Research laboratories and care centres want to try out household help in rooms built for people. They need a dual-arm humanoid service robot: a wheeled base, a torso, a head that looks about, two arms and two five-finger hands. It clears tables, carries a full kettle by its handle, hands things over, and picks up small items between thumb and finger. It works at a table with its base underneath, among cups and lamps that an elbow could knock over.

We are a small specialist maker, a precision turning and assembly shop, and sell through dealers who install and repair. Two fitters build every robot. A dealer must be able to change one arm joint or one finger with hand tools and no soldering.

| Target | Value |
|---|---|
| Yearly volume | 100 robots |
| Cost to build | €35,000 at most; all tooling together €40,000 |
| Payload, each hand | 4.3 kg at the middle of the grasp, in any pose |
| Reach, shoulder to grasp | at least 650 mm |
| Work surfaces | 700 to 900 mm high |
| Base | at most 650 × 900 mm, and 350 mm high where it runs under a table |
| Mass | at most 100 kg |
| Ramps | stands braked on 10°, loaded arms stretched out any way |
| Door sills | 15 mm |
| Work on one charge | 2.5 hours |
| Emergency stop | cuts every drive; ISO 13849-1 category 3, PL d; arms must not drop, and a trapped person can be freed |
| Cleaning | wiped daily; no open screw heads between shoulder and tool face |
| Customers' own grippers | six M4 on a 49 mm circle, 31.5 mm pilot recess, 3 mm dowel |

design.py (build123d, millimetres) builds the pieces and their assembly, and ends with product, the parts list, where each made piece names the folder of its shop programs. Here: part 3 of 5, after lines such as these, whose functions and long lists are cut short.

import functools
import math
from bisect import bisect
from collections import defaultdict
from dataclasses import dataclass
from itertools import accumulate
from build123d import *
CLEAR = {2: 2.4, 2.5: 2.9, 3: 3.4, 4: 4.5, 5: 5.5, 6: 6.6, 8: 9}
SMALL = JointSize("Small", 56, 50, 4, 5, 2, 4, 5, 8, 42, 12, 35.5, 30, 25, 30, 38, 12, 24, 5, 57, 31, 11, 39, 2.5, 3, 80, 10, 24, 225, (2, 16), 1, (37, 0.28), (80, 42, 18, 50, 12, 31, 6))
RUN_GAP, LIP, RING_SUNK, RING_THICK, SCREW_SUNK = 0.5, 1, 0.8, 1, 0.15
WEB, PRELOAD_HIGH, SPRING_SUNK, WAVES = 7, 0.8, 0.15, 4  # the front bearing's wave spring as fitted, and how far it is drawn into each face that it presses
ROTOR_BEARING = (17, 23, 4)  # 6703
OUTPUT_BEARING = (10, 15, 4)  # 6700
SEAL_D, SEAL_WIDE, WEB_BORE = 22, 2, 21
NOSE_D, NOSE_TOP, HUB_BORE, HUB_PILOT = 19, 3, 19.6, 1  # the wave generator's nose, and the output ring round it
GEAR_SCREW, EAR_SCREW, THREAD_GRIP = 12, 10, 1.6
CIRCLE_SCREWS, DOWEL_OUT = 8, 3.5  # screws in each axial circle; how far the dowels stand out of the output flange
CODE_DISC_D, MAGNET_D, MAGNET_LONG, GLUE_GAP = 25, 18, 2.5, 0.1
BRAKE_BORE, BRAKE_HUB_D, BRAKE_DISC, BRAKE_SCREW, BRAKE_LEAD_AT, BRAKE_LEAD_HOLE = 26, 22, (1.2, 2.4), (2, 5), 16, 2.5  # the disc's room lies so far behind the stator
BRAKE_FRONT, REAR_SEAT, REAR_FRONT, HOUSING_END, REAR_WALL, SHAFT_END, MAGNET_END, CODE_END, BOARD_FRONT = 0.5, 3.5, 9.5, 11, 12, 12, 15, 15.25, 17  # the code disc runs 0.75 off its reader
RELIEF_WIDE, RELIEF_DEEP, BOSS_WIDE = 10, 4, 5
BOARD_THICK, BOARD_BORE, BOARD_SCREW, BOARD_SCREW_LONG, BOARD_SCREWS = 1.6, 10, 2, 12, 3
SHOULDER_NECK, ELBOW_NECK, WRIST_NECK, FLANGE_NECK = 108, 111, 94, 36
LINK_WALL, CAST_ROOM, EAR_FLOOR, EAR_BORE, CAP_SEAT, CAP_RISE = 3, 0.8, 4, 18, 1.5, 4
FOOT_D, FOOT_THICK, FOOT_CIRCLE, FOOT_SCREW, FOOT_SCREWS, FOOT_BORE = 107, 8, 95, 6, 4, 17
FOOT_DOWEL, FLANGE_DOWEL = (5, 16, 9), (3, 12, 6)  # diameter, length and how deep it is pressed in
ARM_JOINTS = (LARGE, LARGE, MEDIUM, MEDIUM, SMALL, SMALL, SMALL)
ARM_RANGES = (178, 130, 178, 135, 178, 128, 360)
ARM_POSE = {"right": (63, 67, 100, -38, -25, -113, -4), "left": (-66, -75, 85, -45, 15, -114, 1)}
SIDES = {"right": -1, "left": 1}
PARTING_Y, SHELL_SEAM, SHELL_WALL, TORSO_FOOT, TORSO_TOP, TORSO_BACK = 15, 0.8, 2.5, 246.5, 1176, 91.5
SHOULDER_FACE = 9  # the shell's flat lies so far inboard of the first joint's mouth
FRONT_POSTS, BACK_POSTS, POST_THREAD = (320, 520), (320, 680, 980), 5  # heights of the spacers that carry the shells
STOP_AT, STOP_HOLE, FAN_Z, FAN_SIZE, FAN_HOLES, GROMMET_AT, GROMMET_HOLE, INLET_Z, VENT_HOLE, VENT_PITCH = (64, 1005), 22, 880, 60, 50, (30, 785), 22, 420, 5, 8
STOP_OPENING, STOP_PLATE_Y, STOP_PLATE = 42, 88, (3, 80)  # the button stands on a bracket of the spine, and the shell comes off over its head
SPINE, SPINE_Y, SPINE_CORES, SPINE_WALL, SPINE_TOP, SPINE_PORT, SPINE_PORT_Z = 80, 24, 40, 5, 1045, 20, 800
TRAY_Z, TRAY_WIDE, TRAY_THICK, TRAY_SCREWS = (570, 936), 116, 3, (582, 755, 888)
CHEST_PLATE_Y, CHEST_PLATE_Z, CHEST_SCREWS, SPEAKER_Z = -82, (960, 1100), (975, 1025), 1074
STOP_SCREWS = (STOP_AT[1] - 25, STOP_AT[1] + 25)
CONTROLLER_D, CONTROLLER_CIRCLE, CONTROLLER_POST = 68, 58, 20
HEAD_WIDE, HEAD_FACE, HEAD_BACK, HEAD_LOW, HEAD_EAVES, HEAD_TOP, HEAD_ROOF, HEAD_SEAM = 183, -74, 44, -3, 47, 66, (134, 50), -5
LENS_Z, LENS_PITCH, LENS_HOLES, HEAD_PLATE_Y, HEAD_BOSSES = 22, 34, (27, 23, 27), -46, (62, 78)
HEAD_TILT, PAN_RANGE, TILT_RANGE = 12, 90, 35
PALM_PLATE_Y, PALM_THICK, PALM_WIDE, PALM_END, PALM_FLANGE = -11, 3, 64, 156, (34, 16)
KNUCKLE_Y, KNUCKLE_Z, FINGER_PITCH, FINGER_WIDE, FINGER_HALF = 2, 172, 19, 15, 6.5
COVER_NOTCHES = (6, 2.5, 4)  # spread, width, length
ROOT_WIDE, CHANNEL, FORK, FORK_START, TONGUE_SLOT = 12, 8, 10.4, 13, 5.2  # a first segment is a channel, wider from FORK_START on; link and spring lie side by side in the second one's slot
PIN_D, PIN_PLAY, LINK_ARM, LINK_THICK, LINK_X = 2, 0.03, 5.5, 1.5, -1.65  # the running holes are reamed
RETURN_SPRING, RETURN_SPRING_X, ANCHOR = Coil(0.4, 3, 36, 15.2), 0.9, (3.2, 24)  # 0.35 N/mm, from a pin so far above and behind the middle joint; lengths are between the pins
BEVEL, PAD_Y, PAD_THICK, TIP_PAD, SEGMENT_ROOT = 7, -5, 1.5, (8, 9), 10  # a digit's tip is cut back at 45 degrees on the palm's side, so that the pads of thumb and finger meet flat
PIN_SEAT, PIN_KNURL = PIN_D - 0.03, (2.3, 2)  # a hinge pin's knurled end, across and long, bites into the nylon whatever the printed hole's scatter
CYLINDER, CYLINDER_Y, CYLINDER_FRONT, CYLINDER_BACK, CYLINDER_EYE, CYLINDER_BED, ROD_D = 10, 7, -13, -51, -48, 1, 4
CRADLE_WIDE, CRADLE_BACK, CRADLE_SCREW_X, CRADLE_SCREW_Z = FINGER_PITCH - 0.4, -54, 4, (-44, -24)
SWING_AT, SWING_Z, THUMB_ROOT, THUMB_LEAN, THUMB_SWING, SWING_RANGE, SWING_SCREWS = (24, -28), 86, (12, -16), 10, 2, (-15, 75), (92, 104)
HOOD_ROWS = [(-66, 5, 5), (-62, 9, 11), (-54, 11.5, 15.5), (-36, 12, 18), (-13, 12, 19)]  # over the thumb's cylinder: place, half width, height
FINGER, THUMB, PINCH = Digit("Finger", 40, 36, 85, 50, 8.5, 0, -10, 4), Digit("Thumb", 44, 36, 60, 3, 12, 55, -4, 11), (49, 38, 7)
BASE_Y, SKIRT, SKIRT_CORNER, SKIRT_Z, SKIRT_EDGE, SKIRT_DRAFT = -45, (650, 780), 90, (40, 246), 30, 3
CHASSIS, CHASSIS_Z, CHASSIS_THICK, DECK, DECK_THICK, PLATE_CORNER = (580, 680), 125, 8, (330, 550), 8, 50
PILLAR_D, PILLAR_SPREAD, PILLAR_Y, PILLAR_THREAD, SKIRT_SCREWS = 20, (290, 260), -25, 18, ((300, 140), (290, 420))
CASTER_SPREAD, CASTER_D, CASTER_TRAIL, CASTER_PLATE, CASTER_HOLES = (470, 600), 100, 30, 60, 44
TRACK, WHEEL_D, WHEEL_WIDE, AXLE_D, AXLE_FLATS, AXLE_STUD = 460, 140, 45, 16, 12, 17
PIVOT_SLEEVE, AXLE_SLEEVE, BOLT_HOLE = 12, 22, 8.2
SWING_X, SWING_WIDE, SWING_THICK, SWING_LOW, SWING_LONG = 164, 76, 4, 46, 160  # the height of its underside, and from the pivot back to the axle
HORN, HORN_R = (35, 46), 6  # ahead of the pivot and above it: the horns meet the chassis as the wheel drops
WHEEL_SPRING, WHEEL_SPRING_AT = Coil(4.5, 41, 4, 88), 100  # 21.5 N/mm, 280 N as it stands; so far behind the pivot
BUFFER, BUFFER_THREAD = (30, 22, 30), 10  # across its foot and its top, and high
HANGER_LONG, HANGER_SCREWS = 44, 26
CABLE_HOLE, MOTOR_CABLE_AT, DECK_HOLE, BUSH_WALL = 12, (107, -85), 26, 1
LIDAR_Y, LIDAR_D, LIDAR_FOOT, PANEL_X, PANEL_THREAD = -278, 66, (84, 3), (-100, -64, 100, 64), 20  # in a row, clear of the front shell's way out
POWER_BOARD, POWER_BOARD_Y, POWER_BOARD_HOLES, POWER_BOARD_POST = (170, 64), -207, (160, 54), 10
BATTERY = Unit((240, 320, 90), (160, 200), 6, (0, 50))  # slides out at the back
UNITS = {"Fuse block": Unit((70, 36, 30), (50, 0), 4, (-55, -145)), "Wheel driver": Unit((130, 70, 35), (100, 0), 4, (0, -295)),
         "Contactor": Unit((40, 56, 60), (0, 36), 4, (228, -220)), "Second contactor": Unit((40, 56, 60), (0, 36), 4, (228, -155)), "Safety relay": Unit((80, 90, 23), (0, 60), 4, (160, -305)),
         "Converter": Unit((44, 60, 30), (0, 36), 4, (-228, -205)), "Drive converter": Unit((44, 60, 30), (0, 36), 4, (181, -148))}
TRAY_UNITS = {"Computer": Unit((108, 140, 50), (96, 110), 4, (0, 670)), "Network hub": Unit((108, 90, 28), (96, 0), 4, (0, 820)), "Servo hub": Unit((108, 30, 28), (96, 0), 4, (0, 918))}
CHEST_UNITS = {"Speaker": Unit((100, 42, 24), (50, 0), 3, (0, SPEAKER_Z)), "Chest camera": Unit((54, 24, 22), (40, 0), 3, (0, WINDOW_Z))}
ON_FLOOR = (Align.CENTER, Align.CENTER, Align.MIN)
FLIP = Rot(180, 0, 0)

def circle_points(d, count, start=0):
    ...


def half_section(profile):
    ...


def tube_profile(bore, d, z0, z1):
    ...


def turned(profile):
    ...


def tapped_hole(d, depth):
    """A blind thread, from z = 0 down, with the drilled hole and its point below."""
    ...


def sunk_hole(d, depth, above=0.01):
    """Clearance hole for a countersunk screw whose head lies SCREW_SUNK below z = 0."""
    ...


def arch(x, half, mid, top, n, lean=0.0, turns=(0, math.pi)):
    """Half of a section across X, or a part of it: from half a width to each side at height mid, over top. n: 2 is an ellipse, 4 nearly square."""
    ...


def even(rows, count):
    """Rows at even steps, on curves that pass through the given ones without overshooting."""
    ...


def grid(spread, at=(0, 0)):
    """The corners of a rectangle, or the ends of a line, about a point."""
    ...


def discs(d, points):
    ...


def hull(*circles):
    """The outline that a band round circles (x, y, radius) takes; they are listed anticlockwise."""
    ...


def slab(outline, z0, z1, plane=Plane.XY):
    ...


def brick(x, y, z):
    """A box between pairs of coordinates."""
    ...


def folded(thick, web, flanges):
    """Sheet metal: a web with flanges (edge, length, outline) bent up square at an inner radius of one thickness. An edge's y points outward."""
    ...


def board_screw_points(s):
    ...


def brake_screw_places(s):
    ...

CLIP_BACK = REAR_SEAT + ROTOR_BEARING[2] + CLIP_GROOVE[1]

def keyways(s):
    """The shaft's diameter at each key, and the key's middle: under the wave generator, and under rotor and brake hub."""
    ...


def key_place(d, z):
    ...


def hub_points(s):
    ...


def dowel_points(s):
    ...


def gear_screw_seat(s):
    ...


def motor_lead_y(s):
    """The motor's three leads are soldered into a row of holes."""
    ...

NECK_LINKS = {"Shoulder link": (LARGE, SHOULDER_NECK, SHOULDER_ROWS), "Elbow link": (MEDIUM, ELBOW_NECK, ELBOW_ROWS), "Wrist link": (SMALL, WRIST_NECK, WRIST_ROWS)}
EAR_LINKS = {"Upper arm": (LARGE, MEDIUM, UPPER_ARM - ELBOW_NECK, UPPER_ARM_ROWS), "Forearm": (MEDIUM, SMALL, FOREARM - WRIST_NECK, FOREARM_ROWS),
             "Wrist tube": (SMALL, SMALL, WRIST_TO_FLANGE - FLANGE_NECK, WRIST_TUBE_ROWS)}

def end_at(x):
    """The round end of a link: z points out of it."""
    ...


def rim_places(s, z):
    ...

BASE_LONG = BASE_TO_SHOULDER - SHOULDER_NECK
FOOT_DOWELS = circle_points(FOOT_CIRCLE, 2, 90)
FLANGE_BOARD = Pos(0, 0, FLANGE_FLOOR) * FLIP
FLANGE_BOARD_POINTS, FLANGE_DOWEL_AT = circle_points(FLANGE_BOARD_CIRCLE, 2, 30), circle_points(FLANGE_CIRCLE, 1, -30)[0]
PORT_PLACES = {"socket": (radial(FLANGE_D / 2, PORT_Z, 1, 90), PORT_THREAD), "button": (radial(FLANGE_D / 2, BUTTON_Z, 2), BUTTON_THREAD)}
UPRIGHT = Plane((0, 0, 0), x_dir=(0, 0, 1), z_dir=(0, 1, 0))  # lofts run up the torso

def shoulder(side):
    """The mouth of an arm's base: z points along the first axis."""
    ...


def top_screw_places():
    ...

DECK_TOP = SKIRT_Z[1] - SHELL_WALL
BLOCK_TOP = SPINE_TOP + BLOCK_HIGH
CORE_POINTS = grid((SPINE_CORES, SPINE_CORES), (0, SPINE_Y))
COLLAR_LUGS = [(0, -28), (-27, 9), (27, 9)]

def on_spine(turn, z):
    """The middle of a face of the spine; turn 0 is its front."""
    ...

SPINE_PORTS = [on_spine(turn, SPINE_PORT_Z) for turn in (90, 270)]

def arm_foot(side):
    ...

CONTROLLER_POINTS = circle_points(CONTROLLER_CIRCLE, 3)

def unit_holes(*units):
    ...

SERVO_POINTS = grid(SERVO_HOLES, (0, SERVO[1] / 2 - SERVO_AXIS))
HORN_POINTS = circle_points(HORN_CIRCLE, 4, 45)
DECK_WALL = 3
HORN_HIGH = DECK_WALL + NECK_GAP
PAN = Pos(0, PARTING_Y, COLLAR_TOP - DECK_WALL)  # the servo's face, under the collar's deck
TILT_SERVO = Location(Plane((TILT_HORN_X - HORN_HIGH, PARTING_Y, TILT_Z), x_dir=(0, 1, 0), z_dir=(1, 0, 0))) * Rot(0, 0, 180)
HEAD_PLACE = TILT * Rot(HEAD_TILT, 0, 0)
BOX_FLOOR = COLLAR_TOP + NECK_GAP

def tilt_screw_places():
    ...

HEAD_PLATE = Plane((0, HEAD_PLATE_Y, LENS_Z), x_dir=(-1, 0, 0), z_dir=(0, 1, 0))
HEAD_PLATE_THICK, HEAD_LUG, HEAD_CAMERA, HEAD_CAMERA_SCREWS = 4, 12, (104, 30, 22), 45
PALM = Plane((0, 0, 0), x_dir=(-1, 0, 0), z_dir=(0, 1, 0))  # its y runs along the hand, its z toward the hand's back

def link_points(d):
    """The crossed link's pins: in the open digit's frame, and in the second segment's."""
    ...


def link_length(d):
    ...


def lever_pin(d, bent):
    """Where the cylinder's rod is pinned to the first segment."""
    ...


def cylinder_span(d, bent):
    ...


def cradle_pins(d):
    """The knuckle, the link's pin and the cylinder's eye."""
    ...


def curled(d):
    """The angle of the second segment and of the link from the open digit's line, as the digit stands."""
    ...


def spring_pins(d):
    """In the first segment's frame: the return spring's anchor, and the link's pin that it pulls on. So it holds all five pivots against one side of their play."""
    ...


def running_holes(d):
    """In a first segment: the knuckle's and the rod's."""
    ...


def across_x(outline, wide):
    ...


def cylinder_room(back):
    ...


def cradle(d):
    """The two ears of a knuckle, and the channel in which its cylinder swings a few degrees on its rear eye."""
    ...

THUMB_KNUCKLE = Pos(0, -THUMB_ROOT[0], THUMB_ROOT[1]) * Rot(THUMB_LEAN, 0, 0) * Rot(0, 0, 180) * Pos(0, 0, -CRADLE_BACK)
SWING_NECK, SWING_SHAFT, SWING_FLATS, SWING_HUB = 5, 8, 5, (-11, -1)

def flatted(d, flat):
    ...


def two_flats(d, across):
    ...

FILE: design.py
def make_thumb_carrier():
    """Its origin is on the swing axis, at the servo's face."""
    with BuildPart() as part:
        add(slab(hull((0, 0, 7), (0, -10, 5)), *SWING_HUB))
        add(THUMB_KNUCKLE * cylinder_room(CRADLE_BACK), mode=Mode.SUBTRACT)
        add(THUMB_KNUCKLE * cradle(THUMB))
        add([slab(two_flats(SWING_SHAFT + 0.2, SWING_FLATS + 0.1), SWING_HUB[0] + 2, 0), slab(discs(CLEAR[2], [(0, 0)]), *SWING_HUB)], mode=Mode.SUBTRACT)
    return part.part


def make_thumb_hood():
    """The ball of the thumb, over its cylinder and its pins; in the knuckle's frame."""
    arches = [arch(z, half, THUMB.low, high, 4) for z, half, high in even(HOOD_ROWS, 9)]
    wide = CRADLE_WIDE / 2 + GLUE_GAP / 2
    with BuildPart() as part:
        add(Solid.make_loft([UPRIGHT * Wire([edge, Edge.make_line(edge @ 1, edge @ 0)]) for edge in arches]))
        add(brick((-wide, wide), (THUMB.low - 1, CYLINDER_Y + 3 + GLUE_GAP / 2), (CRADLE_BACK - 0.3, 0)), mode=Mode.SUBTRACT)
        with BuildSketch() as room:
            Polygon((THUMB.low - 1, 0), (THUMB.low - 1, -61), (8, -61), (12.6, CYLINDER_BACK - 1), (17.5, 0), align=None)
        add(across_x(room.sketch, CYLINDER + 0.8), mode=Mode.SUBTRACT)
    return part.part


def make_swing_case():
    with BuildPart() as part:
        add(brick((-6, 6), (-7, PALM_PLATE_Y - SWING_AT[1]), (0, 24)))
        add(turned([(0, 0), (2.55, 0), (2.55, 4), (4.05, 4), (4.05, 8.1), (0, 8.1)]), mode=Mode.SUBTRACT)
        add(slab(discs(2, [(0, z - SWING_Z) for z in SWING_SCREWS]), PALM_PLATE_Y - SWING_AT[1] - 5, 20, PALM), mode=Mode.SUBTRACT)
    return part.part


def make_swing_shaft():
    with BuildPart() as part:
        revolve(half_section([(0, 8.05), (4, 8.05), (4, 4.05), (SWING_NECK / 2, 4.05), (SWING_NECK / 2, -0.5), (0, -0.5)]), Axis.Z)
        add(slab(two_flats(SWING_SHAFT, SWING_FLATS), SWING_HUB[0] + 2, -0.5))
        add(slab(discs(2, [(0, 0)]), SWING_HUB[0], -3), mode=Mode.SUBTRACT)
    return part.part


def make_cylinder_case():
    with BuildPart() as part:
        add(brick((-CYLINDER / 2, CYLINDER / 2), (CYLINDER_Y - CYLINDER / 2, CYLINDER_Y + CYLINDER / 2), (CYLINDER_BACK, CYLINDER_FRONT)))
        fillet(part.edges().filter_by(Axis.Z), 1)
        add([slab(flatted(ROD_D + 0.1, 1.75).moved(Pos(0, CYLINDER_Y)), CYLINDER_EYE + 10, CYLINDER_FRONT), across_x(discs(PIN_D + 0.05, [(CYLINDER_Y, CYLINDER_EYE)]), CYLINDER)], mode=Mode.SUBTRACT)
    return part.part


def make_cylinder_rod():
    """Its origin is at its pin."""
    with BuildPart() as part:
        add(slab(flatted(ROD_D, 1.7), -30, 2.4))
        add(across_x(discs(PIN_D, [(0, 0)]), ROD_D), mode=Mode.SUBTRACT)
    return part.part


def make_first_segment(d):
    """A channel; the cylinder's rod is pinned between the cheeks of its lever. Its back is open over the return spring."""
    a, h = math.radians(d.range / 2), FINGER_HALF
    with BuildPart() as part:
        add(across_x(hull((0, 0, 4), (*running_holes(d)[1], 3), (h - 2, 9, 2), (0, 9, 3)), ROOT_WIDE))
        with BuildSketch() as side:
            Polygon((-h, 9), (0, 6), (h, 6), (h, d.first), (-h, d.first), align=None)
            add(discs(2 * h, [(0, d.first)]))
        add(across_x(side.sketch, FINGER_WIDE))
        for wide, start, back_open in ((CHANNEL, -20, (-20, 6)), (FORK, FORK_START, (d.first - 9, 60))):
            add([brick((-wide / 2, wide / 2), (-20, h - 1.4), (start, 60)), brick((-wide / 2, wide / 2), (0, 20), back_open)], mode=Mode.SUBTRACT)
        add([brick((-CHANNEL / 2, CHANNEL / 2), (h, 20), (0, FORK_START)), brick((-TONGUE_SLOT / 2, TONGUE_SLOT / 2 + 0.4), (0, 20), (d.first - ANCHOR[1] + 1, 60))], mode=Mode.SUBTRACT)
        link_pin = hull((-LINK_ARM - 0.5, 1, 1.4), (-LINK_ARM * math.cos(a), LINK_ARM * math.sin(a), 1.4))
        add([across_x(outline, FINGER_WIDE) for outline in (discs(PIN_D + PIN_PLAY, running_holes(d)), discs(PIN_SEAT, [(0, d.first), spring_pins(d)[0]]), link_pin)], mode=Mode.SUBTRACT)
    return part.part


def make_digit_cover(d):
    """The white back of a first segment; a finger's has two notches at the knuckle."""
    with BuildPart() as part:
        add(brick((-FINGER_WIDE / 2, FINGER_WIDE / 2), (FINGER_HALF, FINGER_HALF + 2.6), (d.cover, d.first + 3)))
        fillet(part.edges().group_by(Axis.Y)[-1], 2)
        add(brick((-FORK / 2, FORK / 2), (0, 20), (d.first - 6.5, 60)), mode=Mode.SUBTRACT)
        add(brick((-TONGUE_SLOT / 2, TONGUE_SLOT / 2), (0, FINGER_HALF + 0.8), (d.first - 14, 60)), mode=Mode.SUBTRACT)
        if d is FINGER:
            add(brick((-ROOT_WIDE / 2 - 0.2, ROOT_WIDE / 2 + 0.2), (0, FINGER_HALF + 1.4), (0, 10)), mode=Mode.SUBTRACT)
            with Locations((0, FINGER_HALF, d.cover)), GridLocations(COVER_NOTCHES[0], 0, 2, 1):
                Box(COVER_NOTCHES[1], 10, 2 * COVER_NOTCHES[2], mode=Mode.SUBTRACT)
    return part.part


TONGUE = FORK - 0.4


def make_second_segment(d):
    """The fingertip, on a forked tongue that takes the link and the return spring."""
    moving = link_points(d)[1]
    with BuildPart() as part:
        for z, wide, low, high, corner in ((SEGMENT_ROOT, FINGER_WIDE, PAD_Y, 13, 2.5), (d.second - BEVEL, 14, PAD_Y, 11.5, 2.5), (d.second, 11.5, PAD_Y + BEVEL, 3.5, 1.5)):
            with BuildSketch(Plane((0, low + high / 2, z))):
                RectangleRounded(wide, high, corner)
        loft(ruled=True)
        add(across_x(hull((0, 0, 4.5), (*moving, 2.9), (4, SEGMENT_ROOT, 3), (-1.5, SEGMENT_ROOT, 3)), TONGUE))
        add([brick((-TONGUE_SLOT / 2, TONGUE_SLOT / 2), (-20, 20), (-20, 3)), across_x(discs(PIN_D + PIN_PLAY, [(0, 0)]), TONGUE), across_x(discs(PIN_SEAT, [moving]), TONGUE)], mode=Mode.SUBTRACT)
    return part.part


def make_tip_pad():
    with BuildSketch() as sketch:
        RectangleRounded(*TIP_PAD, 2.5)
    return slab(sketch.sketch, 0, PAD_THICK)


def make_finger_pad():
    with BuildSketch() as sketch:
        SlotOverall(16, 7, rotation=90)
    return slab(sketch.sketch, 0, PAD_THICK)


def link_outline(d):
    with BuildSketch() as sketch:
        Rectangle(3, link_length(d), align=(Align.CENTER, Align.MIN))
        add(discs(5, [(0, 0), (0, link_length(d))]))
    return sketch.sketch


def make_digit_link(d):
    with BuildPart() as part:
        extrude(link_outline(d), LINK_THICK)
        with Locations((0, 0, LINK_THICK), (0, link_length(d), LINK_THICK)):
            Hole((PIN_D + PIN_PLAY) / 2)
    return part.part


# ---------------------------------------------------------------- wheeled base
CHASSIS_TOP, DECK_LOW = CHASSIS_Z + CHASSIS_THICK, DECK_TOP - DECK_THICK
PILLAR_POINTS = grid(PILLAR_SPREAD, (0, PILLAR_Y))
CASTER_POINTS = grid(CASTER_SPREAD, (0, BASE_Y))
PIVOT_Y = BASE_Y - SWING_LONG
BUFFER_POINTS = grid((2 * SWING_X, 0), (0, PIVOT_Y + WHEEL_SPRING_AT))
SKIRT_POINTS = [p for spread in SKIRT_SCREWS for p in grid(spread, (0, BASE_Y))]
MOTOR_CABLE_POINTS = grid((2 * MOTOR_CABLE_AT[0], 0), (0, BASE_Y + MOTOR_CABLE_AT[1]))
HANGER_POINTS = [p for k in (-1, 1) for p in grid((0, HANGER_SCREWS), (k * SWING_X, PIVOT_Y))]
PANEL_POINTS = [(x, LIDAR_Y) for x in PANEL_X]
LIDAR_POINTS = grid((LIDAR_FOOT[0] - 9, 0), (0, LIDAR_Y))
POWER_BOARD_POINTS = grid(POWER_BOARD_HOLES) + grid((0, POWER_BOARD_HOLES[1]))
CHASSIS_THREADS = {6: HANGER_POINTS + [p for at in CASTER_POINTS for p in grid((CASTER_HOLES, CASTER_HOLES), at)], 3: [(x, POWER_BOARD_Y + y) for x, y in POWER_BOARD_POINTS]}
AXLE_Z = WHEEL_D / 2


def chassis_outline():
    with BuildSketch() as sketch:
        with Locations((0, BASE_Y)):
            RectangleRounded(*CHASSIS, PLATE_CORNER)
            with GridLocations(TRACK + WHEEL_WIDE, 0, 2, 1):
                RectangleRounded(2 * WHEEL_WIDE + 10, WHEEL_D + 6, 6, mode=Mode.SUBTRACT)
        add([discs(CLEAR[8], PILLAR_POINTS), discs(CABLE_HOLE, MOTOR_CABLE_POINTS), *unit_holes(BATTERY)], mode=Mode.SUBTRACT)
    return sketch.sketch


def make_chassis():
    with BuildPart() as part:
        add(slab(chassis_outline(), 0, CHASSIS_THICK))
        add([slab(discs(d, points), 0, CHASSIS_THICK) for d, points in CHASSIS_THREADS.items()], mode=Mode.SUBTRACT)
        add([slab(holes, 0, CHASSIS_THICK) for holes in (discs(CLEAR[6], BUFFER_POINTS), *unit_holes(*UNITS.values()))], mode=Mode.SUBTRACT)
    return part.part

def deck_outline():
    with BuildSketch() as sketch:
        with Locations((0, BASE_Y)):
            RectangleRounded(*DECK, 70)
        add([discs(CLEAR[8], CORE_POINTS), discs(DECK_HOLE, [(0, SPINE_Y)]), discs(CABLE_HOLE, [(0, LIDAR_Y)])], mode=Mode.SUBTRACT)
    return sketch.sketch


def make_deck():
    with BuildPart() as part:
        add(slab(deck_outline(), 0, DECK_THICK))
        add([slab(discs(d, points), 0, DECK_THICK) for d, points in ((5, SKIRT_POINTS), (PANEL_THREAD, PANEL_POINTS), (3, LIDAR_POINTS))], mode=Mode.SUBTRACT)
        add([Pos(x, y, DECK_THICK) * sunk_hole(8, DECK_THICK) for x, y in PILLAR_POINTS], mode=Mode.SUBTRACT)
    return part.part


PILLAR_LONG = DECK_LOW - CHASSIS_TOP
PILLAR_PROFILE = [(0, PILLAR_LONG), (PILLAR_D / 2 - 0.5, PILLAR_LONG), (PILLAR_D / 2, PILLAR_LONG - 0.5), (PILLAR_D / 2, 0.5), (PILLAR_D / 2 - 0.5, 0), (0, 0)]


def make_pillar():
    with BuildPart() as part:
        revolve(half_section(PILLAR_PROFILE), Axis.Z)
        add([place * tapped_hole(8, PILLAR_THREAD) for place in (Pos(0, 0, PILLAR_LONG), FLIP)], mode=Mode.SUBTRACT)
    return part.part


def skirt_form(wall, below=0):
    low, high = SKIRT_Z[0] - below, SKIRT_Z[1] - wall
    with BuildPart() as part:
        for z in (low, high):
            inward = wall + (z - SKIRT_Z[0]) * math.tan(math.radians(SKIRT_DRAFT))
            with BuildSketch(Plane((0, BASE_Y, z))):
                RectangleRounded(SKIRT[0] - 2 * inward, SKIRT[1] - 2 * inward, SKIRT_CORNER - inward)
        loft()
        fillet(part.edges().group_by(Axis.Z)[-1], SKIRT_EDGE - wall)
    return part.part


def skirt_openings():
    with BuildSketch() as sketch:
        with Locations((0, SPINE_Y)):
            RectangleRounded(SPINE + 10, SPINE + 10, 9)
        with Locations((0, LIDAR_Y)):
            Circle(LIDAR_FOOT[0] / 2 + 1)
            SlotCenterToCenter(2 * max(PANEL_X), PANEL_THREAD + 12)
        fillet(sketch.vertices().filter_by(lambda v: abs(v.X) < LIDAR_FOOT[0] / 2 and abs(abs(v.Y - LIDAR_Y) - PANEL_THREAD / 2 - 6) < 0.1), 5)
    return sketch.sketch


def make_skirt(side):
    """The halves part through all their openings, and slide out sideways from under the torso."""
    k = SIDES[side]
    with BuildPart() as part:
        add(skirt_form(0))
        add(skirt_form(SHELL_WALL, 5), mode=Mode.SUBTRACT)
        add(brick((k * SHELL_SEAM / 2, k * SKIRT[0]), (-SKIRT[1], SKIRT[1]), (0, 2 * SKIRT_Z[1])), mode=Mode.INTERSECT)
        add([slab(outline, DECK_TOP - 1, SKIRT_Z[1] + 1) for outline in (skirt_openings(), discs(CLEAR[5], SKIRT_POINTS))], mode=Mode.SUBTRACT)
    return part.part


def swing_arm_sheet():
    """A channel, open above, in which the spring stands; y from the axle, z up from its underside."""
    t, half, middle = SWING_THICK, SWING_WIDE / 2 - 2 * SWING_THICK, -SWING_LONG / 2
    r = AXLE_Z - SWING_LOW - 2 * t
    with BuildSketch() as web:
        with Locations((0, middle)):
            Rectangle(2 * half, SWING_LONG)
        add(discs(CLEAR[6], [(0, WHEEL_SPRING_AT - SWING_LONG)]), mode=Mode.SUBTRACT)
    with BuildSketch() as leg:
        with Locations((0, r)):
            SlotCenterToCenter(SWING_LONG, 2 * r)
        add(hull((-middle, r, r), (HORN[0] - middle, r + HORN[1], HORN_R)))
        add([discs(PIVOT_SLEEVE + 0.3, [(-middle, r)]), two_flats(AXLE_D + 0.3, AXLE_FLATS + 0.3).moved(Pos(middle, r))], mode=Mode.SUBTRACT)
    return t, web.sketch, [(Pos(k * half, middle) * Rot(0, 0, -90 * k), SWING_LONG, outline) for k, outline in ((-1, mirror(leg.sketch, Plane.YZ)), (1, leg.sketch))]


SPRING_SEAT = SWING_LOW + SWING_THICK


def swing_range():
    """The horns meet the chassis as the wheel drops, and the two buffers meet as it rises."""
    turn = lambda out, up, height: math.degrees(math.asin(height / math.hypot(out, up)) - math.atan2(up, out))
    high = CHASSIS_Z - AXLE_Z
    return [round(-turn(*HORN, high - HORN_R), 2), round(turn(WHEEL_SPRING_AT + BUFFER[1] / 2, SPRING_SEAT + BUFFER[2] - AXLE_Z, high - BUFFER[2]), 2)]


def make_swing_arm():
    return folded(*swing_arm_sheet())


def make_spring(coil, fitted):
    return turned(tube_profile(coil.d - 2 * coil.wire, coil.d, 0, fitted))


def make_buffer():
    """One at each end of a wheel's spring: its steel foot centres the spring, and the two rubber cones are the bump stop."""
    foot, top, high = BUFFER
    with BuildPart() as part:
        revolve(half_section([(0, 0), (foot / 2, 0), (foot / 2, 4), (top / 2, high), (0, high)]), Axis.Z)
        Cylinder(3, BUFFER_THREAD, align=ON_FLOOR, mode=Mode.SUBTRACT)
    return part.part


HANGER_WIDE = SWING_WIDE + 2 * SWING_THICK + 1


def hanger_sheet():
    """The fork of a swing arm's pivot; z runs down from the chassis."""
    t, half = SWING_THICK, HANGER_WIDE / 2 - 2 * SWING_THICK
    with BuildSketch() as web:
        Rectangle(2 * half, HANGER_LONG)
        add(discs(CLEAR[6], grid((0, HANGER_SCREWS))), mode=Mode.SUBTRACT)
    with BuildSketch() as leg:
        Rectangle(HANGER_LONG, CHASSIS_Z - AXLE_Z - 2 * t + 13, align=(Align.CENTER, Align.MIN))
        fillet(leg.vertices().group_by(Axis.Y)[-1], 12)
        add(discs(BOLT_HOLE, [(0, CHASSIS_Z - AXLE_Z - 2 * t)]), mode=Mode.SUBTRACT)
    return t, web.sketch, [(Pos(k * half, 0) * Rot(0, 0, -90 * k), HANGER_LONG, leg.sketch) for k in (-1, 1)]


def make_hanger():
    return folded(*hanger_sheet())


# the pivot's bolt and the axle's nut clamp through these, so that they don't draw fork or channel together
SLEEVE_PROFILES = {"Pivot sleeve": tube_profile(8.5, PIVOT_SLEEVE, 0, HANGER_WIDE - 2 * SWING_THICK), "Axle sleeve": tube_profile(AXLE_D + 0.5, AXLE_SLEEVE, 0, SWING_WIDE - 2 * SWING_THICK)}


def make_sleeve(name):
    return turned(SLEEVE_PROFILES[name])


AXLE_SHOULDER = SWING_X + SWING_WIDE / 2 - TRACK / 2  # from the wheel's middle


def make_hub_stator():
    """The fixed inside of a hub motor with its flatted axle; z points outward."""
    end = AXLE_SHOULDER - SWING_WIDE
    with BuildPart() as part:
        revolve(half_section([(0, 14), (48, 14), (48, -14), (12, -14), (12, AXLE_SHOULDER), (0, AXLE_SHOULDER)]), Axis.Z)
        add(slab(discs(12, [(0, 0)]), end - AXLE_STUD, end + 0.5))
        add(slab(two_flats(AXLE_D, AXLE_FLATS), end + 0.5, AXLE_SHOULDER))
    return part.part


def make_hub_wheel():
    r, w = WHEEL_D / 2, WHEEL_WIDE / 2
    with BuildPart() as part:
        revolve(half_section([(0, w - 3), (52, w - 3), (54, w), (r, w), (r, -w), (54, -w), (52, 3 - w), (12.05, 3 - w), (12.05, -14.05), (48.5, -14.05), (48.5, 14.05), (0, 14.05)]), Axis.Z)
        fillet(part.edges().filter_by(GeomType.CIRCLE).group_by(SortBy.RADIUS)[-1], 7)
    return part.part


def make_caster_plate():
    """z = 0 on its top."""
    with BuildPart() as part:
        with BuildSketch():
            RectangleRounded(CASTER_PLATE, CASTER_PLATE, 6)
            add(discs(CLEAR[6], grid((CASTER_HOLES, CASTER_HOLES))), mode=Mode.SUBTRACT)
        extrude(amount=-3)
        add(turned([(0, -3), (8, -3), (8, -14), (13, -14), (13, -17), (0, -17)]))
    return part.part


CASTER_AXLE = CASTER_D / 2 - CHASSIS_Z


def make_caster_fork():
    with BuildPart() as part:
        add(across_x(hull((0, -20, 12), (CASTER_TRAIL, CASTER_AXLE, 9)), 32))
        add([brick((-13.1, 13.1), (-40, 60), (-CHASSIS_Z, -19)), brick((-20, 20), (-40, 60), (-19, 0))], mode=Mode.SUBTRACT)
        add(turned([(8.05, -3.05), (21, -3.05), (21, -19.5), (0, -19.5), (0, -17.05), (13.05, -17.05), (13.05, -13.95), (8.05, -13.95)]))
        add(across_x(discs(8, [(CASTER_TRAIL, CASTER_AXLE)]), 32))
    return part.part


def make_caster_wheel():
    r = CASTER_D / 2
    return turned([(4.05, 13), (10, 13), (12, 9), (r - 12, 9), (r - 10, 12), (r - 3, 12), (r, 7), (r, -7), (r - 3, -12), (r - 10, -12), (r - 12, -9), (12, -9), (10, -13), (4.05, -13)])


def make_lidar():
    with BuildPart() as part:
        r = LIDAR_D / 2
        revolve(half_section([(0, 46), (r - 6, 46), (r - 3, 43), (r - 3, 38), (r - 5, 38), (r - 4, 24), (r, 22), (r, LIDAR_FOOT[1]), (LIDAR_FOOT[0] / 2, LIDAR_FOOT[1]), (LIDAR_FOOT[0] / 2, 0), (0, 0)]), Axis.Z)
        add(slab(discs(CLEAR[3], [(x, 0) for x, y in LIDAR_POINTS]), 0, LIDAR_FOOT[1]), mode=Mode.SUBTRACT)
    return part.part


def make_panel_part(top):
    """Main switch, brake release, charging socket or reset button, screwed into the deck."""
    return turned([(0, top), (9, top), (9, 6), (14, 6), (14, 0), (PANEL_THREAD / 2, 0), (PANEL_THREAD / 2, -14), (8, -14), (8, -36), (0, -36)])


def make_power_board():
    with BuildSketch() as sketch:
        RectangleRounded(*POWER_BOARD, 3)
        add(discs(3.2, POWER_BOARD_POINTS), mode=Mode.SUBTRACT)
    return slab(sketch.sketch, 0, BOARD_THICK)


# ---------------------------------------------------------------- where each copy sits, what carries it, and how it goes in
PLACES, BODIES = defaultdict(list), defaultdict(list, base=[])
JOINS, JOINTS, COUPLES, LOOPS, DRIVES, STOPS, SPRINGS, TOOLS, CABLES, ORDER = ([] for _ in range(10))
UP, DOWN, PLUS_X, MINUS_X, PLUS_Y, MINUS_Y = (0, 0, 1), (0, 0, -1), (1, 0, 0), (-1, 0, 0), (0, 1, 0), (0, -1, 0)


def point(place, at=(0, 0, 0)):
    return list((place * Pos(*at)).position)


def direction(place, way=UP):
    return list((place * Pos(*way)).position - place.position)


def copy(piece, place, body):
    PLACES[piece].append(place)
    BODIES[body].append(name := f"{piece}-{len(PLACES[piece])}")
    return name


def step(steps, names, place, way, travel):
    steps.append({"put": names, "from": direction(place, way), "travel": travel} if steps else {"put": names})


def put(steps, piece, place, body, way=UP, travel=40, join=None):
    """Fits one copy, which comes from the given side of its own frame; join: (copy, how)."""
    step(steps, [name := copy(piece, place, body)], place, way, travel)
    if join:
        JOINS.append([name, *join])
    return name


def put_group(steps, name, parts, place, way, travel):
    steps.append({"group": name, "steps": parts})
    step(steps, ["@" + name], place, way, travel)


def screw_name(standard, d, length):
    return f"{standard} screw M{d}x{length}"


def pin_name(d, length):
    return f"Pin {d}x{length}"


def screw_in(steps, piece, places, body, travel=25, aside=None):
    """Screws that point the same way go in at one step; aside."""
    batches = defaultdict(list)
    for place in places:
        batches[tuple(round(v, 3) for v in direction(place))].append(place)
    for batch in batches.values():
        names = [copy(piece, place, body) for place in batch]
        if aside:
            steps.append({"put": names, "path": [direction(batch[0], (0, 0, travel)), aside]})
        else:
            step(steps, names, batch[0], UP, travel)


def hinge(name, on, moves, place, limits=None, way=UP, **more):
    JOINTS.append({"name": name, "type": "hinge", "on": on, "moves": moves, "at": point(place), "axis": direction(place, way), **({"range": list(limits)} if limits else {}), **more})


def on(body, frame, *points):
    """Stations of a cable: points of a frame, each alone or paired with the cable's direction there."""
    pairs = [p if len(p) == 2 else (p, None) for p in points]
    return [(body, Vector(point(frame, at)), way and Vector(direction(frame, way))) for at, way in pairs]


def cable(d, finish, stations):
    """Where no direction is given, the cable runs midway between the ways to its neighbours."""
    chords = [(b[1] - a[1]).normalized() for a, b in zip(stations, stations[1:])]
    ways = [way or before + after for (_, _, way), before, after in zip(stations, chords[:1] + chords, chords + chords[-1:])]
    CABLES.append({"d": d, "finish": finish, "through": [[body, [round(v, 2) for v in at], [round(v, 4) for v in way.normalized()]] for (body, at, _), way in zip(stations, ways)]})


def put_bearing(steps, piece, place, inner_body, outer_body, way):
    rings = [copy(f"{piece} inner ring", place, inner_body), copy(f"{piece} outer ring", place, outer_body)]
    step(steps, rings, place, way, 50)
    return rings


def fit_module(steps, name, s, mouth, out, fixed, moved, limits):
    """Builds a joint module aside and pushes it into its link. mouth: its frame on the fixed side; out: on the output's."""
    size, motor, parts, rotating, rear = s.name, name + " rotor", [], [], []
    back, (front_key, rear_key) = mouth * Pos(0, 0, s.stator_back), keyways(s)
    housing = put(parts, f"{size} motor housing", mouth, fixed)
    put(parts, "Shaft seal", mouth * Pos(0, 0, -s.gear_deep - SEAL_WIDE), fixed, join=(housing, "press"))
    put(parts, "Preload spring", mouth * Pos(0, 0, s.web_back + ROTOR_BEARING[2] - PRELOAD_HIGH - SPRING_SUNK), fixed, DOWN)
    stator = put(parts, f"{size} stator", mouth, fixed, DOWN, join=(housing, "glue"))

    shaft = put(rotating, f"{size} rotor shaft", mouth, motor)
    put(rotating, "Key", mouth * key_place(*rear_key), motor, travel=10, join=(shaft, "press"))  # keyways are P9
    rotor = put(rotating, f"{size} rotor", mouth, motor, DOWN, join=(shaft, "glue"))  # retaining compound takes up the play on the key
    front_bearing = put_bearing(rotating, "Rotor bearing", mouth * Pos(0, 0, s.web_back - PRELOAD_HIGH), motor, fixed, UP)  # its outer ring floats on the preload spring
    put_group(parts, motor, rotating, mouth, DOWN, 70)

    rear_housing = put(rear, f"{size} rear housing", back, fixed)
    rear_bearing = put_bearing(rear, "Rotor bearing", back * Pos(0, 0, -REAR_SEAT - ROTOR_BEARING[2]), motor, fixed, UP)
    step(rear, [copy(f"{size} brake", back, fixed), copy(f"{size} brake hub", back, motor)], back, UP, 20)
    screw_in(rear, screw_name("Sunk", *BRAKE_SCREW), [back * place * Pos(0, 0, -SCREW_SUNK) for place in brake_screw_places(s)], fixed, 15)
    put(rear, "Thin lead sleeve" if s is SMALL else "Thick lead sleeve", back * Pos(0, -s.lead_at), fixed, travel=15, join=(rear_housing, "glue"))
    put_group(parts, name + " rear", rear, mouth, DOWN, 40)
    parts.append({"put": [copy("Retaining ring", back * Pos(0, 0, -CLIP_BACK), motor)], "in_place": "wound"})

    key = copy("Key", mouth * key_place(*front_key), motor)
    parts.append({"put": [key], "path": [direction(mouth, (3, 0, 0)), direction(mouth, (0, 0, 30))]})
    reducer = [copy(f"{size} wave generator", mouth, motor), copy(f"{size} reducer ring", mouth, fixed), copy(f"{size} reducer hub", out, moved)]
    step(parts, reducer, mouth, UP, 40)
    screw_in(parts, screw_name("Cap", s.screw, GEAR_SCREW), [mouth * Pos(x, y, gear_screw_seat(s)) for x, y in circle_points(s.gear_circle, CIRCLE_SCREWS)], fixed, 35)
    nose_bearing = put_bearing(parts, "Output bearing", mouth * Pos(0, 0, NOSE_TOP - OUTPUT_BEARING[2]), moved, motor, UP)
    dowels = [copy(pin_name(*s.dowel), out * Pos(x, y, s.output - s.dowel_deep), moved) for x, y in dowel_points(s)]
    step(parts, dowels, mouth, UP, 20)
    output = put(parts, f"{size} output shaft", out, moved, travel=90)
    screw_in(parts, screw_name("Cap", s.screw, s.hub_screw), [out * Pos(x, y, s.output + s.spigot - s.screw - 0.3) for x, y in hub_points(s)], moved)
    tail_bearing = put_bearing(parts, "Output bearing", back * Pos(0, 0, -SHAFT_END), moved, motor, DOWN)
    put(parts, "Code disc", back, motor, DOWN, join=(shaft, "glue"))
    put(parts, "Output magnet", back * Pos(0, 0, -MAGNET_END), moved, DOWN, join=(output, "glue"))
    board = back * Pos(0, 0, -BOARD_FRONT) * Rot(0, 180, 0)
    driver = put(parts, f"{size} driver board", board, fixed)
    put(parts, "Board bush", board * Pos(0, 0, BOARD_THICK), fixed, travel=10, join=(driver, "glue"))
    screw_in(parts, screw_name("Cap", BOARD_SCREW, BOARD_SCREW_LONG), [board * Pos(x, y, BOARD_THICK) for x, y in board_screw_points(s)], fixed)
    put_group(steps, name, parts, mouth, UP, 90)
    fit_rim(steps, s, mouth, fixed)

    JOINS.extend([a, b, "press"] for a, b in ((key, shaft), (front_bearing[0], shaft), (rear_bearing[0], shaft), (nose_bearing[1], reducer[0]), (tail_bearing[1], shaft), *((pin, reducer[2]) for pin in dowels)))
    JOINS.extend(([rear_bearing[1], rear_housing, "glue"], [reducer[0], shaft, "glue"]))
    JOINS.extend([bearing[0], output, "glue"] for bearing in (nose_bearing, tail_bearing))  # they slide along the tube, and get retaining compound
    hinge(name, fixed, moved, mouth, limits)
    hinge(motor, fixed, motor, mouth)
    COUPLES.append({"follows": motor, "drive": name, "ratio": s.ratio, "between": reducer[::2], "unit": True})
    DRIVES.append({"joint": name, "by": [stator, rotor], "rated": s.rated, "peak": s.peak, "speed": s.speed, "brake": True})
    in_slot = [((0, -s.lead_at, z), DOWN) for z in (-REAR_SEAT, RELIEF_DEEP - BOARD_FRONT)]
    cable(s.lead, "grey plastic", on(fixed, back, ((0, -s.stator_d / 2, 0), (0, -1, -1)), *in_slot, ((0, motor_lead_y(s) - 2, -BOARD_FRONT), (0, 2, -1))))
    cable(1.2, "grey plastic", on(fixed, back, ((BRAKE_LEAD_AT, 0, -REAR_FRONT), DOWN), ((BRAKE_LEAD_AT, 0, -REAR_WALL), DOWN), ((BRAKE_LEAD_AT + 1, 5, 1.5 - BOARD_FRONT), PLUS_Y)))


def fit_rim(steps, s, end, body):
    """The radial screws of a link's end, and the black ring over them."""
    screw_in(steps, screw_name("Sunk", s.screw, s.rim_screw), [end * place * Pos(0, 0, -SCREW_SUNK) for place in rim_places(s, -s.spigot / 2)], body, 12)
    steps.append({"put": [copy(f"{s.name} seam ring", end * Pos(0, 0, -s.spigot / 2), body)], "in_place": "opened"})  # stretched over the link into its groove


AXIS_NAMES = ("shoulder roll", "shoulder bend", "upper arm roll", "elbow", "forearm roll", "wrist bend", "tool roll")
LINK_NAMES = ("Shoulder link", "Upper arm", "Elbow link", "Forearm", "Wrist link", "Wrist tube", "Tool flange")


def arm_frames(side):
    """For each joint: its module's frame on the fixed side, on the output's side, and the place of the link that it moves."""
    mouth, frames = shoulder(side), []
    for s, angle, link in zip(ARM_JOINTS, ARM_POSE[side], LINK_NAMES):
        if link in NECK_LINKS:
            out = mouth * Rot(0, 0, angle)
            place = out * (end_at(NECK_LINKS[link][1]) * FLIP).inverse()
            following = place * Pos(0, 0, -s.mouth) * FLIP
        elif link in EAR_LINKS:
            out = mouth * Rot(0, 0, 180 + angle)
            place = out * Pos(0, 0, -s.mouth)
            following = place * end_at(EAR_LINKS[link][2]) * Rot(0, 0, 180)
        else:
            out = place = following = mouth * Rot(0, 0, angle)
        frames.append((mouth, out, place))
        mouth = following
    return frames


def link_body(side, k):
    return f"{side} {LINK_NAMES[k].lower()}" if k >= 0 else "base"


def fit_arm_base(side):
    for x, y in FOOT_DOWELS:
        put(ORDER, pin_name(*FOOT_DOWEL[:2]), arm_foot(side) * Pos(x, y, -FOOT_DOWEL[2]), "base", travel=15, join=("Shoulder block-1", "press"))
    base = put(ORDER, "Arm base", shoulder(side), "base", travel=30)
    foot = shoulder(side) * Pos(0, 0, FOOT_THICK - BASE_LONG)
    screw_in(ORDER, screw_name("Cap", FOOT_SCREW, 20), [foot * Pos(x, y, 0) for x, y in circle_points(FOOT_CIRCLE, FOOT_SCREWS, 45)], "base")
    put(ORDER, "Shoulder bezel", shoulder(side) * Pos(0, 0, -SHOULDER_FACE - SHELL_WALL - 0.5) * Rot(0, 0, 90 - 90 * SIDES[side]), "base", travel=20, join=(base, "glue"))


def tool_flange_steps(place, body):
    parts, board = [], place * FLANGE_BOARD
    flange = put(parts, "Tool flange", place, body)
    put(parts, pin_name(*FLANGE_DOWEL[:2]), place * Pos(*FLANGE_DOWEL_AT, FLANGE_NECK - FLANGE_DOWEL[2]), body, travel=12, join=(flange, "press"))
    put(parts, "Flange board", board, body)
    screw_in(parts, cap(BOARD_SCREW, 5), places_at(board, FLANGE_BOARD_POINTS, BOARD_THICK), body, 30)
    for piece, kind in (("Tool socket", "socket"), ("Teach button", "button")):
        for port in PORT_PLACES[kind][0]:
            put(parts, piece, place * port, body, travel=20)
    return parts


def fit_arm(side):
    for k, (s, (mouth, out, place), link) in enumerate(zip(ARM_JOINTS, arm_frames(side), LINK_NAMES)):
        body, angle = link_body(side, k), ARM_POSE[side][k]
        fit_module(ORDER, f"{side} {AXIS_NAMES[k]}", s, mouth, out, link_body(side, k - 1), body, (-ARM_RANGES[k] - angle, ARM_RANGES[k] - angle))
        if link == LINK_NAMES[-1]:
            put_group(ORDER, body, tool_flange_steps(place, body), out, UP, s.spigot + 6)
        else:
            step(ORDER, [name := copy(link, place, body)], out, UP, s.d + 14 if link in EAR_LINKS else s.spigot + DOWEL_OUT + 8)
        if link in EAR_LINKS:
            screw_in(ORDER, screw_name("Cap", s.screw, EAR_SCREW), [out * Pos(x, y, s.output + s.spigot + EAR_FLOOR) for x, y in circle_points(s.ear_circle, CIRCLE_SCREWS)], body, 30)
            put(ORDER, f"{s.name} ear cap", place * Pos(0, 0, s.ear), body, travel=10, join=(name, "snap"))
        else:
            fit_rim(ORDER, s, out * Pos(0, 0, s.output) * FLIP, body)


def cap(d, length):
    return screw_name("Cap", d, length)


def places_at(frame, points, z=0, turn=Rot()):
    return [frame * Pos(x, y, z) * turn for x, y in points]


def fit_unit(steps, piece, u, frame, thick, length, way=UP, travel=20):
    """A bought box on the +z side of a plate, screwed from behind."""
    put(steps, piece, frame * Pos(*u.at), "base", way, travel)
    screw_in(steps, cap(u.screw, length), places_at(frame, grid(u.holes, u.at), -thick, FLIP), "base", length + 2)


def fit_drive_wheel(side):
    k, arm, wheel, parts = SIDES[side], f"{side} swing arm", f"{side} wheel", []
    under = Pos(k * SWING_X, PIVOT_Y, CHASSIS_Z) * FLIP
    low, high = (Pos(k * SWING_X, PIVOT_Y + WHEEL_SPRING_AT, z) for z in (SPRING_SEAT, CHASSIS_Z))
    put(ORDER, "Hanger", under, "base")
    screw_in(ORDER, cap(6, 12), places_at(under, grid((0, HANGER_SCREWS)), SWING_THICK), "base")
    upper = put(ORDER, "Buffer", high * FLIP, "base")
    screw_in(ORDER, cap(6, 16), [high * Pos(0, 0, CHASSIS_THICK)], "base")
    hub, pivot = (Location(Plane((k * x, y, AXLE_Z), x_dir=(0, k, 0), z_dir=(k, 0, 0))) for x, y in ((TRACK / 2, BASE_Y), (SWING_X, PIVOT_Y)))
    channel = put(parts, "Swing arm", Pos(k * SWING_X, BASE_Y, SWING_LOW), arm)
    put(parts, "Axle sleeve", hub * Pos(0, 0, AXLE_SHOULDER - SWING_WIDE + SWING_THICK), arm, (0, 1, 0))
    step(parts, motor := [copy("Hub stator", hub, arm), copy("Hub wheel", hub, wheel)], hub, UP, 100)
    put(parts, "Lock nut M12", hub * Pos(0, 0, AXLE_SHOULDER - SWING_WIDE) * FLIP, arm)
    put(parts, "Pivot sleeve", pivot * Pos(0, 0, SWING_THICK - HANGER_WIDE / 2), "base", travel=85)
    lower = put(parts, "Buffer", low, arm)
    screw_in(parts, screw_name("Button", 6, 10), [low * Pos(0, 0, -SWING_THICK) * FLIP], arm)
    spring = put(parts, "Wheel spring", low, arm)
    put_group(ORDER, arm, parts, Pos(), DOWN, 90)
    screw_in(ORDER, cap(8, 100), [pivot * Pos(0, 0, HANGER_WIDE / 2)], "base", 105)
    put(ORDER, "Lock nut M8", pivot * Pos(0, 0, -HANGER_WIDE / 2) * FLIP, "base", travel=18)
    hinge(arm, "base", arm, Pos(pivot.position), swing_range(), PLUS_X, holds_by="load")  # it follows the floor where that rises or falls away
    SPRINGS.append({"copy": spring, "from": [arm, point(low)], "to": ["base", point(high)]})
    STOPS.extend({"joint": arm, "at": end, "between": pair} for end, pair in zip(swing_range(), ([channel, "Chassis-1"], [lower, upper])))
    hinge(wheel, arm, wheel, Pos(hub.position), None, PLUS_X)
    DRIVES.append({"joint": wheel, "by": motor, "rated": 6, "peak": 16, "speed": 820, "brake": True})
    WHEELS.append([wheel, motor[1]])


def fit_caster(name, at):
    place, fork, wheel = Pos(*at, CHASSIS_Z), f"{name} caster", f"{name} caster wheel"
    axle = place * Pos(0, CASTER_TRAIL, CASTER_AXLE) * Rot(0, 90, 0)
    step(ORDER, parts := [copy("Caster plate", place, "base"), copy("Caster fork", place, fork), copy("Caster wheel", axle, wheel)], place, DOWN, 30)
    screw_in(ORDER, cap(6, 10), places_at(place, grid((CASTER_HOLES, CASTER_HOLES)), -3, FLIP), "base", 12)
    hinge(fork, "base", fork, place, holds_by="load")
    hinge(wheel, fork, wheel, axle)
    WHEELS.append([wheel, parts[2]])


def fit_board(steps, piece, frame, points, post):
    """A board on brass spacers."""
    screw_in(steps, f"Spacer M3x{post}", places_at(frame, points), "base", 10)
    put(steps, piece, frame * Pos(0, 0, post), "base", travel=15)
    screw_in(steps, cap(3, 6), places_at(frame, points, post + BOARD_THICK), "base", 10)


def fit_base():
    floor, deck, top = Pos(0, 0, CHASSIS_TOP), Pos(0, 0, DECK_LOW), []
    put(ORDER, "Chassis", Pos(0, 0, CHASSIS_Z), "base")
    for place in places_at(floor, PILLAR_POINTS):
        put(ORDER, "Pillar", place, "base")
    screw_in(ORDER, cap(8, 20), places_at(floor, PILLAR_POINTS, -CHASSIS_THICK, FLIP), "base")
    for piece, u in UNITS.items():
        fit_unit(ORDER, piece, u, floor, CHASSIS_THICK, 16)
    for place in places_at(floor, MOTOR_CABLE_POINTS):
        put(ORDER, "Plate bush", place, "base", travel=12, join=("Chassis-1", "glue"))
    fit_board(ORDER, "Power board", floor * Pos(0, POWER_BOARD_Y), POWER_BOARD_POINTS, POWER_BOARD_POST)
    for side in SIDES:
        fit_drive_wheel(side)
    for name, at in zip(("right front", "right rear", "left front", "left rear"), CASTER_POINTS):
        fit_caster(name, at)
    plate, spine = put(top, "Deck", deck, "base"), put(top, "Spine", Pos(), "base")
    for piece, place, holder in (("Plate bush", deck * Pos(0, LIDAR_Y) * FLIP, plate), ("Deck bush", deck * Pos(0, SPINE_Y) * FLIP, plate), *(("Spine bush", port, spine) for port in SPINE_PORTS)):
        put(top, piece, place, "base", travel=12, join=(holder, "glue"))
    screw_in(top, cap(8, 25), places_at(deck, CORE_POINTS, 0, FLIP), "base", 30)
    put_group(ORDER, "deck", top, Pos(), UP, 60)
    screw_in(ORDER, screw_name("Sunk", 8, 20), places_at(deck, PILLAR_POINTS, DECK_THICK - SCREW_SUNK), "base")
    put(ORDER, "Lidar", Pos(0, LIDAR_Y, DECK_TOP), "base")
    screw_in(ORDER, cap(3, 10), places_at(Pos(), LIDAR_POINTS, DECK_TOP + LIDAR_FOOT[1]), "base")
    for piece, at in zip(("Main switch", "Brake release", "Charging socket", "Reset button"), PANEL_POINTS):
        put(ORDER, piece, Pos(*at, DECK_TOP), "base")


def close_base():
    """Battery and skirt go in last, and come out of the finished robot the same way."""
    fit_unit(ORDER, "Battery", BATTERY, Pos(0, 0, CHASSIS_TOP), CHASSIS_THICK, 16, PLUS_Y, 380)
    for side, k in SIDES.items():
        put(ORDER, f"{side.title()} skirt", Pos(), "base", (k, 0, 0), SKIRT[0] / 2)
        screw_in(ORDER, screw_name("Button", 5, 10), [Pos(x, y, SKIRT_Z[1]) for x, y in SKIRT_POINTS if k * x > 0], "base", aside=[k * SKIRT[0] / 2, 0, 0])


def fit_frame():
    tray, chest = [], []
    face = on_spine(0, 0)
    put(tray, "Tray", face, "base")
    for piece, u in TRAY_UNITS.items():
        fit_unit(tray, piece, u, face * Pos(0, 0, TRAY_THICK), TRAY_THICK, 10)
    put_group(ORDER, "tray", tray, face, UP, 30)
    screw_in(ORDER, cap(POST_THREAD, 10), [on_spine(0, z) * Pos(0, 0, TRAY_THICK) for z in TRAY_SCREWS], "base")
    web = Pos(0, CHEST_PLATE_Y, 0) * Rot(90, 0, 0)
    put(chest, "Chest bracket", web * Rot(0, 180, 0), "base")
    for piece, u in CHEST_UNITS.items():
        fit_unit(chest, piece, u, web, 2, 8)
    put_group(ORDER, "chest", chest, web, UP, 80)
    screw_in(ORDER, cap(POST_THREAD, 8), [on_spine(90, z) * Pos(0, 0, 2) for z in CHEST_SCREWS], "base")
    stop, collar = [], Pos(-STOP_AT[0], STOP_PLATE_Y, STOP_AT[1]) * Rot(90, 0, 0)
    put(stop, "Stop bracket", collar, "base")
    put(stop, "Stop button", collar * FLIP, "base", travel=50)
    put(stop, "Stop button nut", collar * Pos(0, 0, STOP_PLATE[0]), "base", travel=45)
    put_group(ORDER, "stop", stop, Pos(), MINUS_X, 30)
    screw_in(ORDER, cap(POST_THREAD, 10), [on_spine(270, z) * Pos(0, 0, STOP_PLATE[0]) for z in STOP_SCREWS], "base")
    screw_in(ORDER, "Spacer M5x75", [on_spine(0, z) for z in FRONT_POSTS], "base", 12)
    screw_in(ORDER, "Spacer M5x25", [on_spine(180, z) for z in BACK_POSTS], "base", 12)
    put(ORDER, "Shoulder block", Pos(), "base")
    screw_in(ORDER, cap(8, 130), places_at(Pos(), CORE_POINTS, BLOCK_TOP), "base", 135)
    for side in SIDES:
        fit_board(ORDER, "Arm controller", arm_foot(side), CONTROLLER_POINTS, CONTROLLER_POST)


def fit_servo(steps, name, place, out, on, moves, limits):
    step(steps, parts := [copy("Servo case", place, on), copy("Servo horn", out, moves)], place, DOWN if on == "base" else UP, 70 if on == "base" else 30)
    hinge(name, on, moves, place, limits)
    DRIVES.append({"joint": name, "by": parts, "rated": 1, "peak": 3, "speed": 180, "brake": False})


def fit_head():
    parts, foot, floor = [], Pos(0, PARTING_Y, BLOCK_TOP), Pos(0, PARTING_Y, BOX_FLOOR)
    collar = put(parts, "Neck collar", foot, "base")
    for place in top_screw_places():
        put(parts, "Insert", place * Pos(0, 0, -SHELL_WALL), "base", travel=12, join=(collar, "press"))  # knurled, and set hot
    fit_servo(parts, "neck pan", PAN, PAN, "base", "neck", (-PAN_RANGE, PAN_RANGE))
    screw_in(parts, screw_name("Sunk", 2.5, 8), places_at(PAN, SERVO_POINTS, DECK_WALL - SCREW_SUNK), "base")
    put_group(ORDER, "collar", parts, foot, UP, 30)
    screw_in(ORDER, cap(4, 12), places_at(foot, COLLAR_LUGS, 4), "base", 70)
    put(ORDER, "Neck box", floor, "neck")
    screw_in(ORDER, cap(2, 6), places_at(floor, HORN_POINTS, DECK_WALL), "neck", 90)
    horn = TILT_SERVO * Rot(0, 0, HEAD_TILT)
    fit_servo(ORDER, "neck tilt", TILT_SERVO, horn, "neck", "head", (-TILT_RANGE - HEAD_TILT, TILT_RANGE - HEAD_TILT))
    ORDER[-1].update({"from": list(UP), "travel": 40})
    screw_in(ORDER, cap(2.5, 8), tilt_screw_places(), "neck")
    put(ORDER, "Head frame", HEAD_PLACE, "head")
    screw_in(ORDER, cap(2, 16), places_at(horn, HORN_POINTS, HORN_HIGH + HEAD_LUG), "head", 18)
    plate = HEAD_PLACE * Location(HEAD_PLATE)
    put(ORDER, "Head camera", plate, "head", DOWN)
    screw_in(ORDER, cap(3, 8), places_at(plate, grid((HEAD_CAMERA_SCREWS, 0)), HEAD_PLATE_THICK), "head", 10)
    put(ORDER, "Head front", HEAD_PLACE, "head", MINUS_Y, 80)
    screw_in(ORDER, "Tapping screw 2.9x13", places_at(plate, grid((2 * HEAD_BOSSES[0], 0)), HEAD_PLATE_THICK), "head", 60)
    put(ORDER, "Head back", HEAD_PLACE, "head", PLUS_Y, 60)
    screw_in(ORDER, "Tapping screw 2.9x13", places_at(plate, grid((2 * HEAD_BOSSES[1], 0)), HEAD_SEAM + 4 - HEAD_PLATE_Y), "head", 60)

def put_pin(steps, length, frame, at, body, holder):
    """A pin across a digit."""
    return put(steps, pin_name(PIN_D, length), frame * Pos(-length / 2, *at) * Rot(0, 90, 0), body, UP, length + 6, (holder, "press"))


def fit_digit(steps, name, d, knuckle, carrier, holder):
    """Segments, link and cylinder are pinned together aside, laid into their cradle and pinned there."""
    first, second, link, case, rod, parts = (f"{name} first segment", f"{name} second segment", f"{name} link", f"{name} cylinder", f"{name} rod", [])
    (fixed, moving), (curl, lean), (y, z) = link_points(d), curled(d), lever_pin(d, d.bent)
    opened, (anchor, hook) = knuckle * Rot(-d.back, 0, 0), spring_pins(d)
    root = opened * Rot(d.bent, 0, 0)
    tip = root * Pos(0, 0, d.first) * Rot(curl - d.bent, 0, 0)
    bar = opened * Pos(0, *fixed) * Rot(lean, 0, 0)
    coil = root * Pos(RETURN_SPRING_X, *anchor) * Rot(math.degrees(math.atan2(anchor[0] - hook[0], hook[1] - anchor[1])), 0, 0) * Pos(0, 0, PIN_D / 2)
    heel = knuckle * Pos(0, CYLINDER_Y, CYLINDER_EYE) * Rot(math.degrees(math.atan2(CYLINDER_Y - y, z - CYLINDER_EYE)), 0, 0)
    eye = heel * Pos(0, 0, cylinder_span(d, d.bent))
    end = put(parts, f"{d.name} second segment", tip, second)
    put(parts, "Finger pad", tip * Pos(0, PAD_Y, d.second - BEVEL - 9) * Rot(90, 0, 0), second, travel=10, join=(end, "glue"))
    put(parts, "Tip pad", tip * Pos(0, PAD_Y + BEVEL / 2, d.second - BEVEL / 2) * Rot(45, 0, 0), second, travel=10, join=(end, "glue"))
    put(parts, f"{d.name} link", bar * Location(Plane.YZ) * Pos(0, 0, LINK_X - LINK_THICK / 2), link, MINUS_Y, 15)
    put_pin(parts, 10, tip, moving, second, end)
    spring = put(parts, f"{d.name} spring", coil, first, DOWN, 15)
    segment = put(parts, f"{d.name} first segment", root, first, PLUS_Y, 25)
    for at in ((0, d.first), anchor):
        put_pin(parts, 14, root, at, first, segment)
    put(parts, f"{d.name} cover", root, first, PLUS_Y, 10, (segment, "glue"))
    SPRINGS.append({"copy": spring, "from": [first, point(root, (RETURN_SPRING_X, *anchor))], "to": [second, point(root, (RETURN_SPRING_X, *hook))]})
    step(parts, cylinder := [copy("Cylinder case", heel * Pos(0, -CYLINDER_Y, -CYLINDER_EYE), case), copy("Cylinder rod", eye, rod)], heel, DOWN, 25)
    put_pin(parts, 12, eye, (0, 0), rod, cylinder[1])
    put_group(steps, name, parts, knuckle, UP, 70)
    for at in cradle_pins(d):
        put_pin(steps, 18, knuckle, at, carrier, holder)
    hinge(case, carrier, case, heel, None, PLUS_X)
    JOINTS.append({"name": name, "type": "slide", "on": case, "moves": rod, "at": point(eye), "axis": direction(heel), "range": [stroke(d, bent) for bent in (0, d.range)]})
    hinge(first, carrier, first, knuckle, None, PLUS_X)
    hinge(second, first, second, tip, None, PLUS_X)
    hinge(link, carrier, link, bar, None, PLUS_X)
    LOOPS.append({"between": [first, rod], "at": point(eye), "axis": direction(knuckle, PLUS_X)})
    LOOPS.append({"between": [link, second], "at": point(tip, (0, *moving)), "axis": direction(knuckle, PLUS_X)})
    DRIVES.append({"joint": name, "by": cylinder, "rated": 100, "peak": 150, "speed": 13, "brake": True})  # no brake: its screw locks itself


def stroke(d, bent):
    return round(cylinder_span(d, bent) - cylinder_span(d, d.bent), 2)


def tool_frame(side):
    return arm_frames(side)[-1][2] * Pos(0, 0, FLANGE_NECK)


FINGER_NAMES = ("index finger", "middle finger", "ring finger", "little finger")


def swing_frames(side):
    k = -SIDES[side]
    case = tool_frame(side) * Pos(k * SWING_AT[0], SWING_AT[1], SWING_Z)
    return case, case * Rot(0, 0, k * THUMB_SWING)
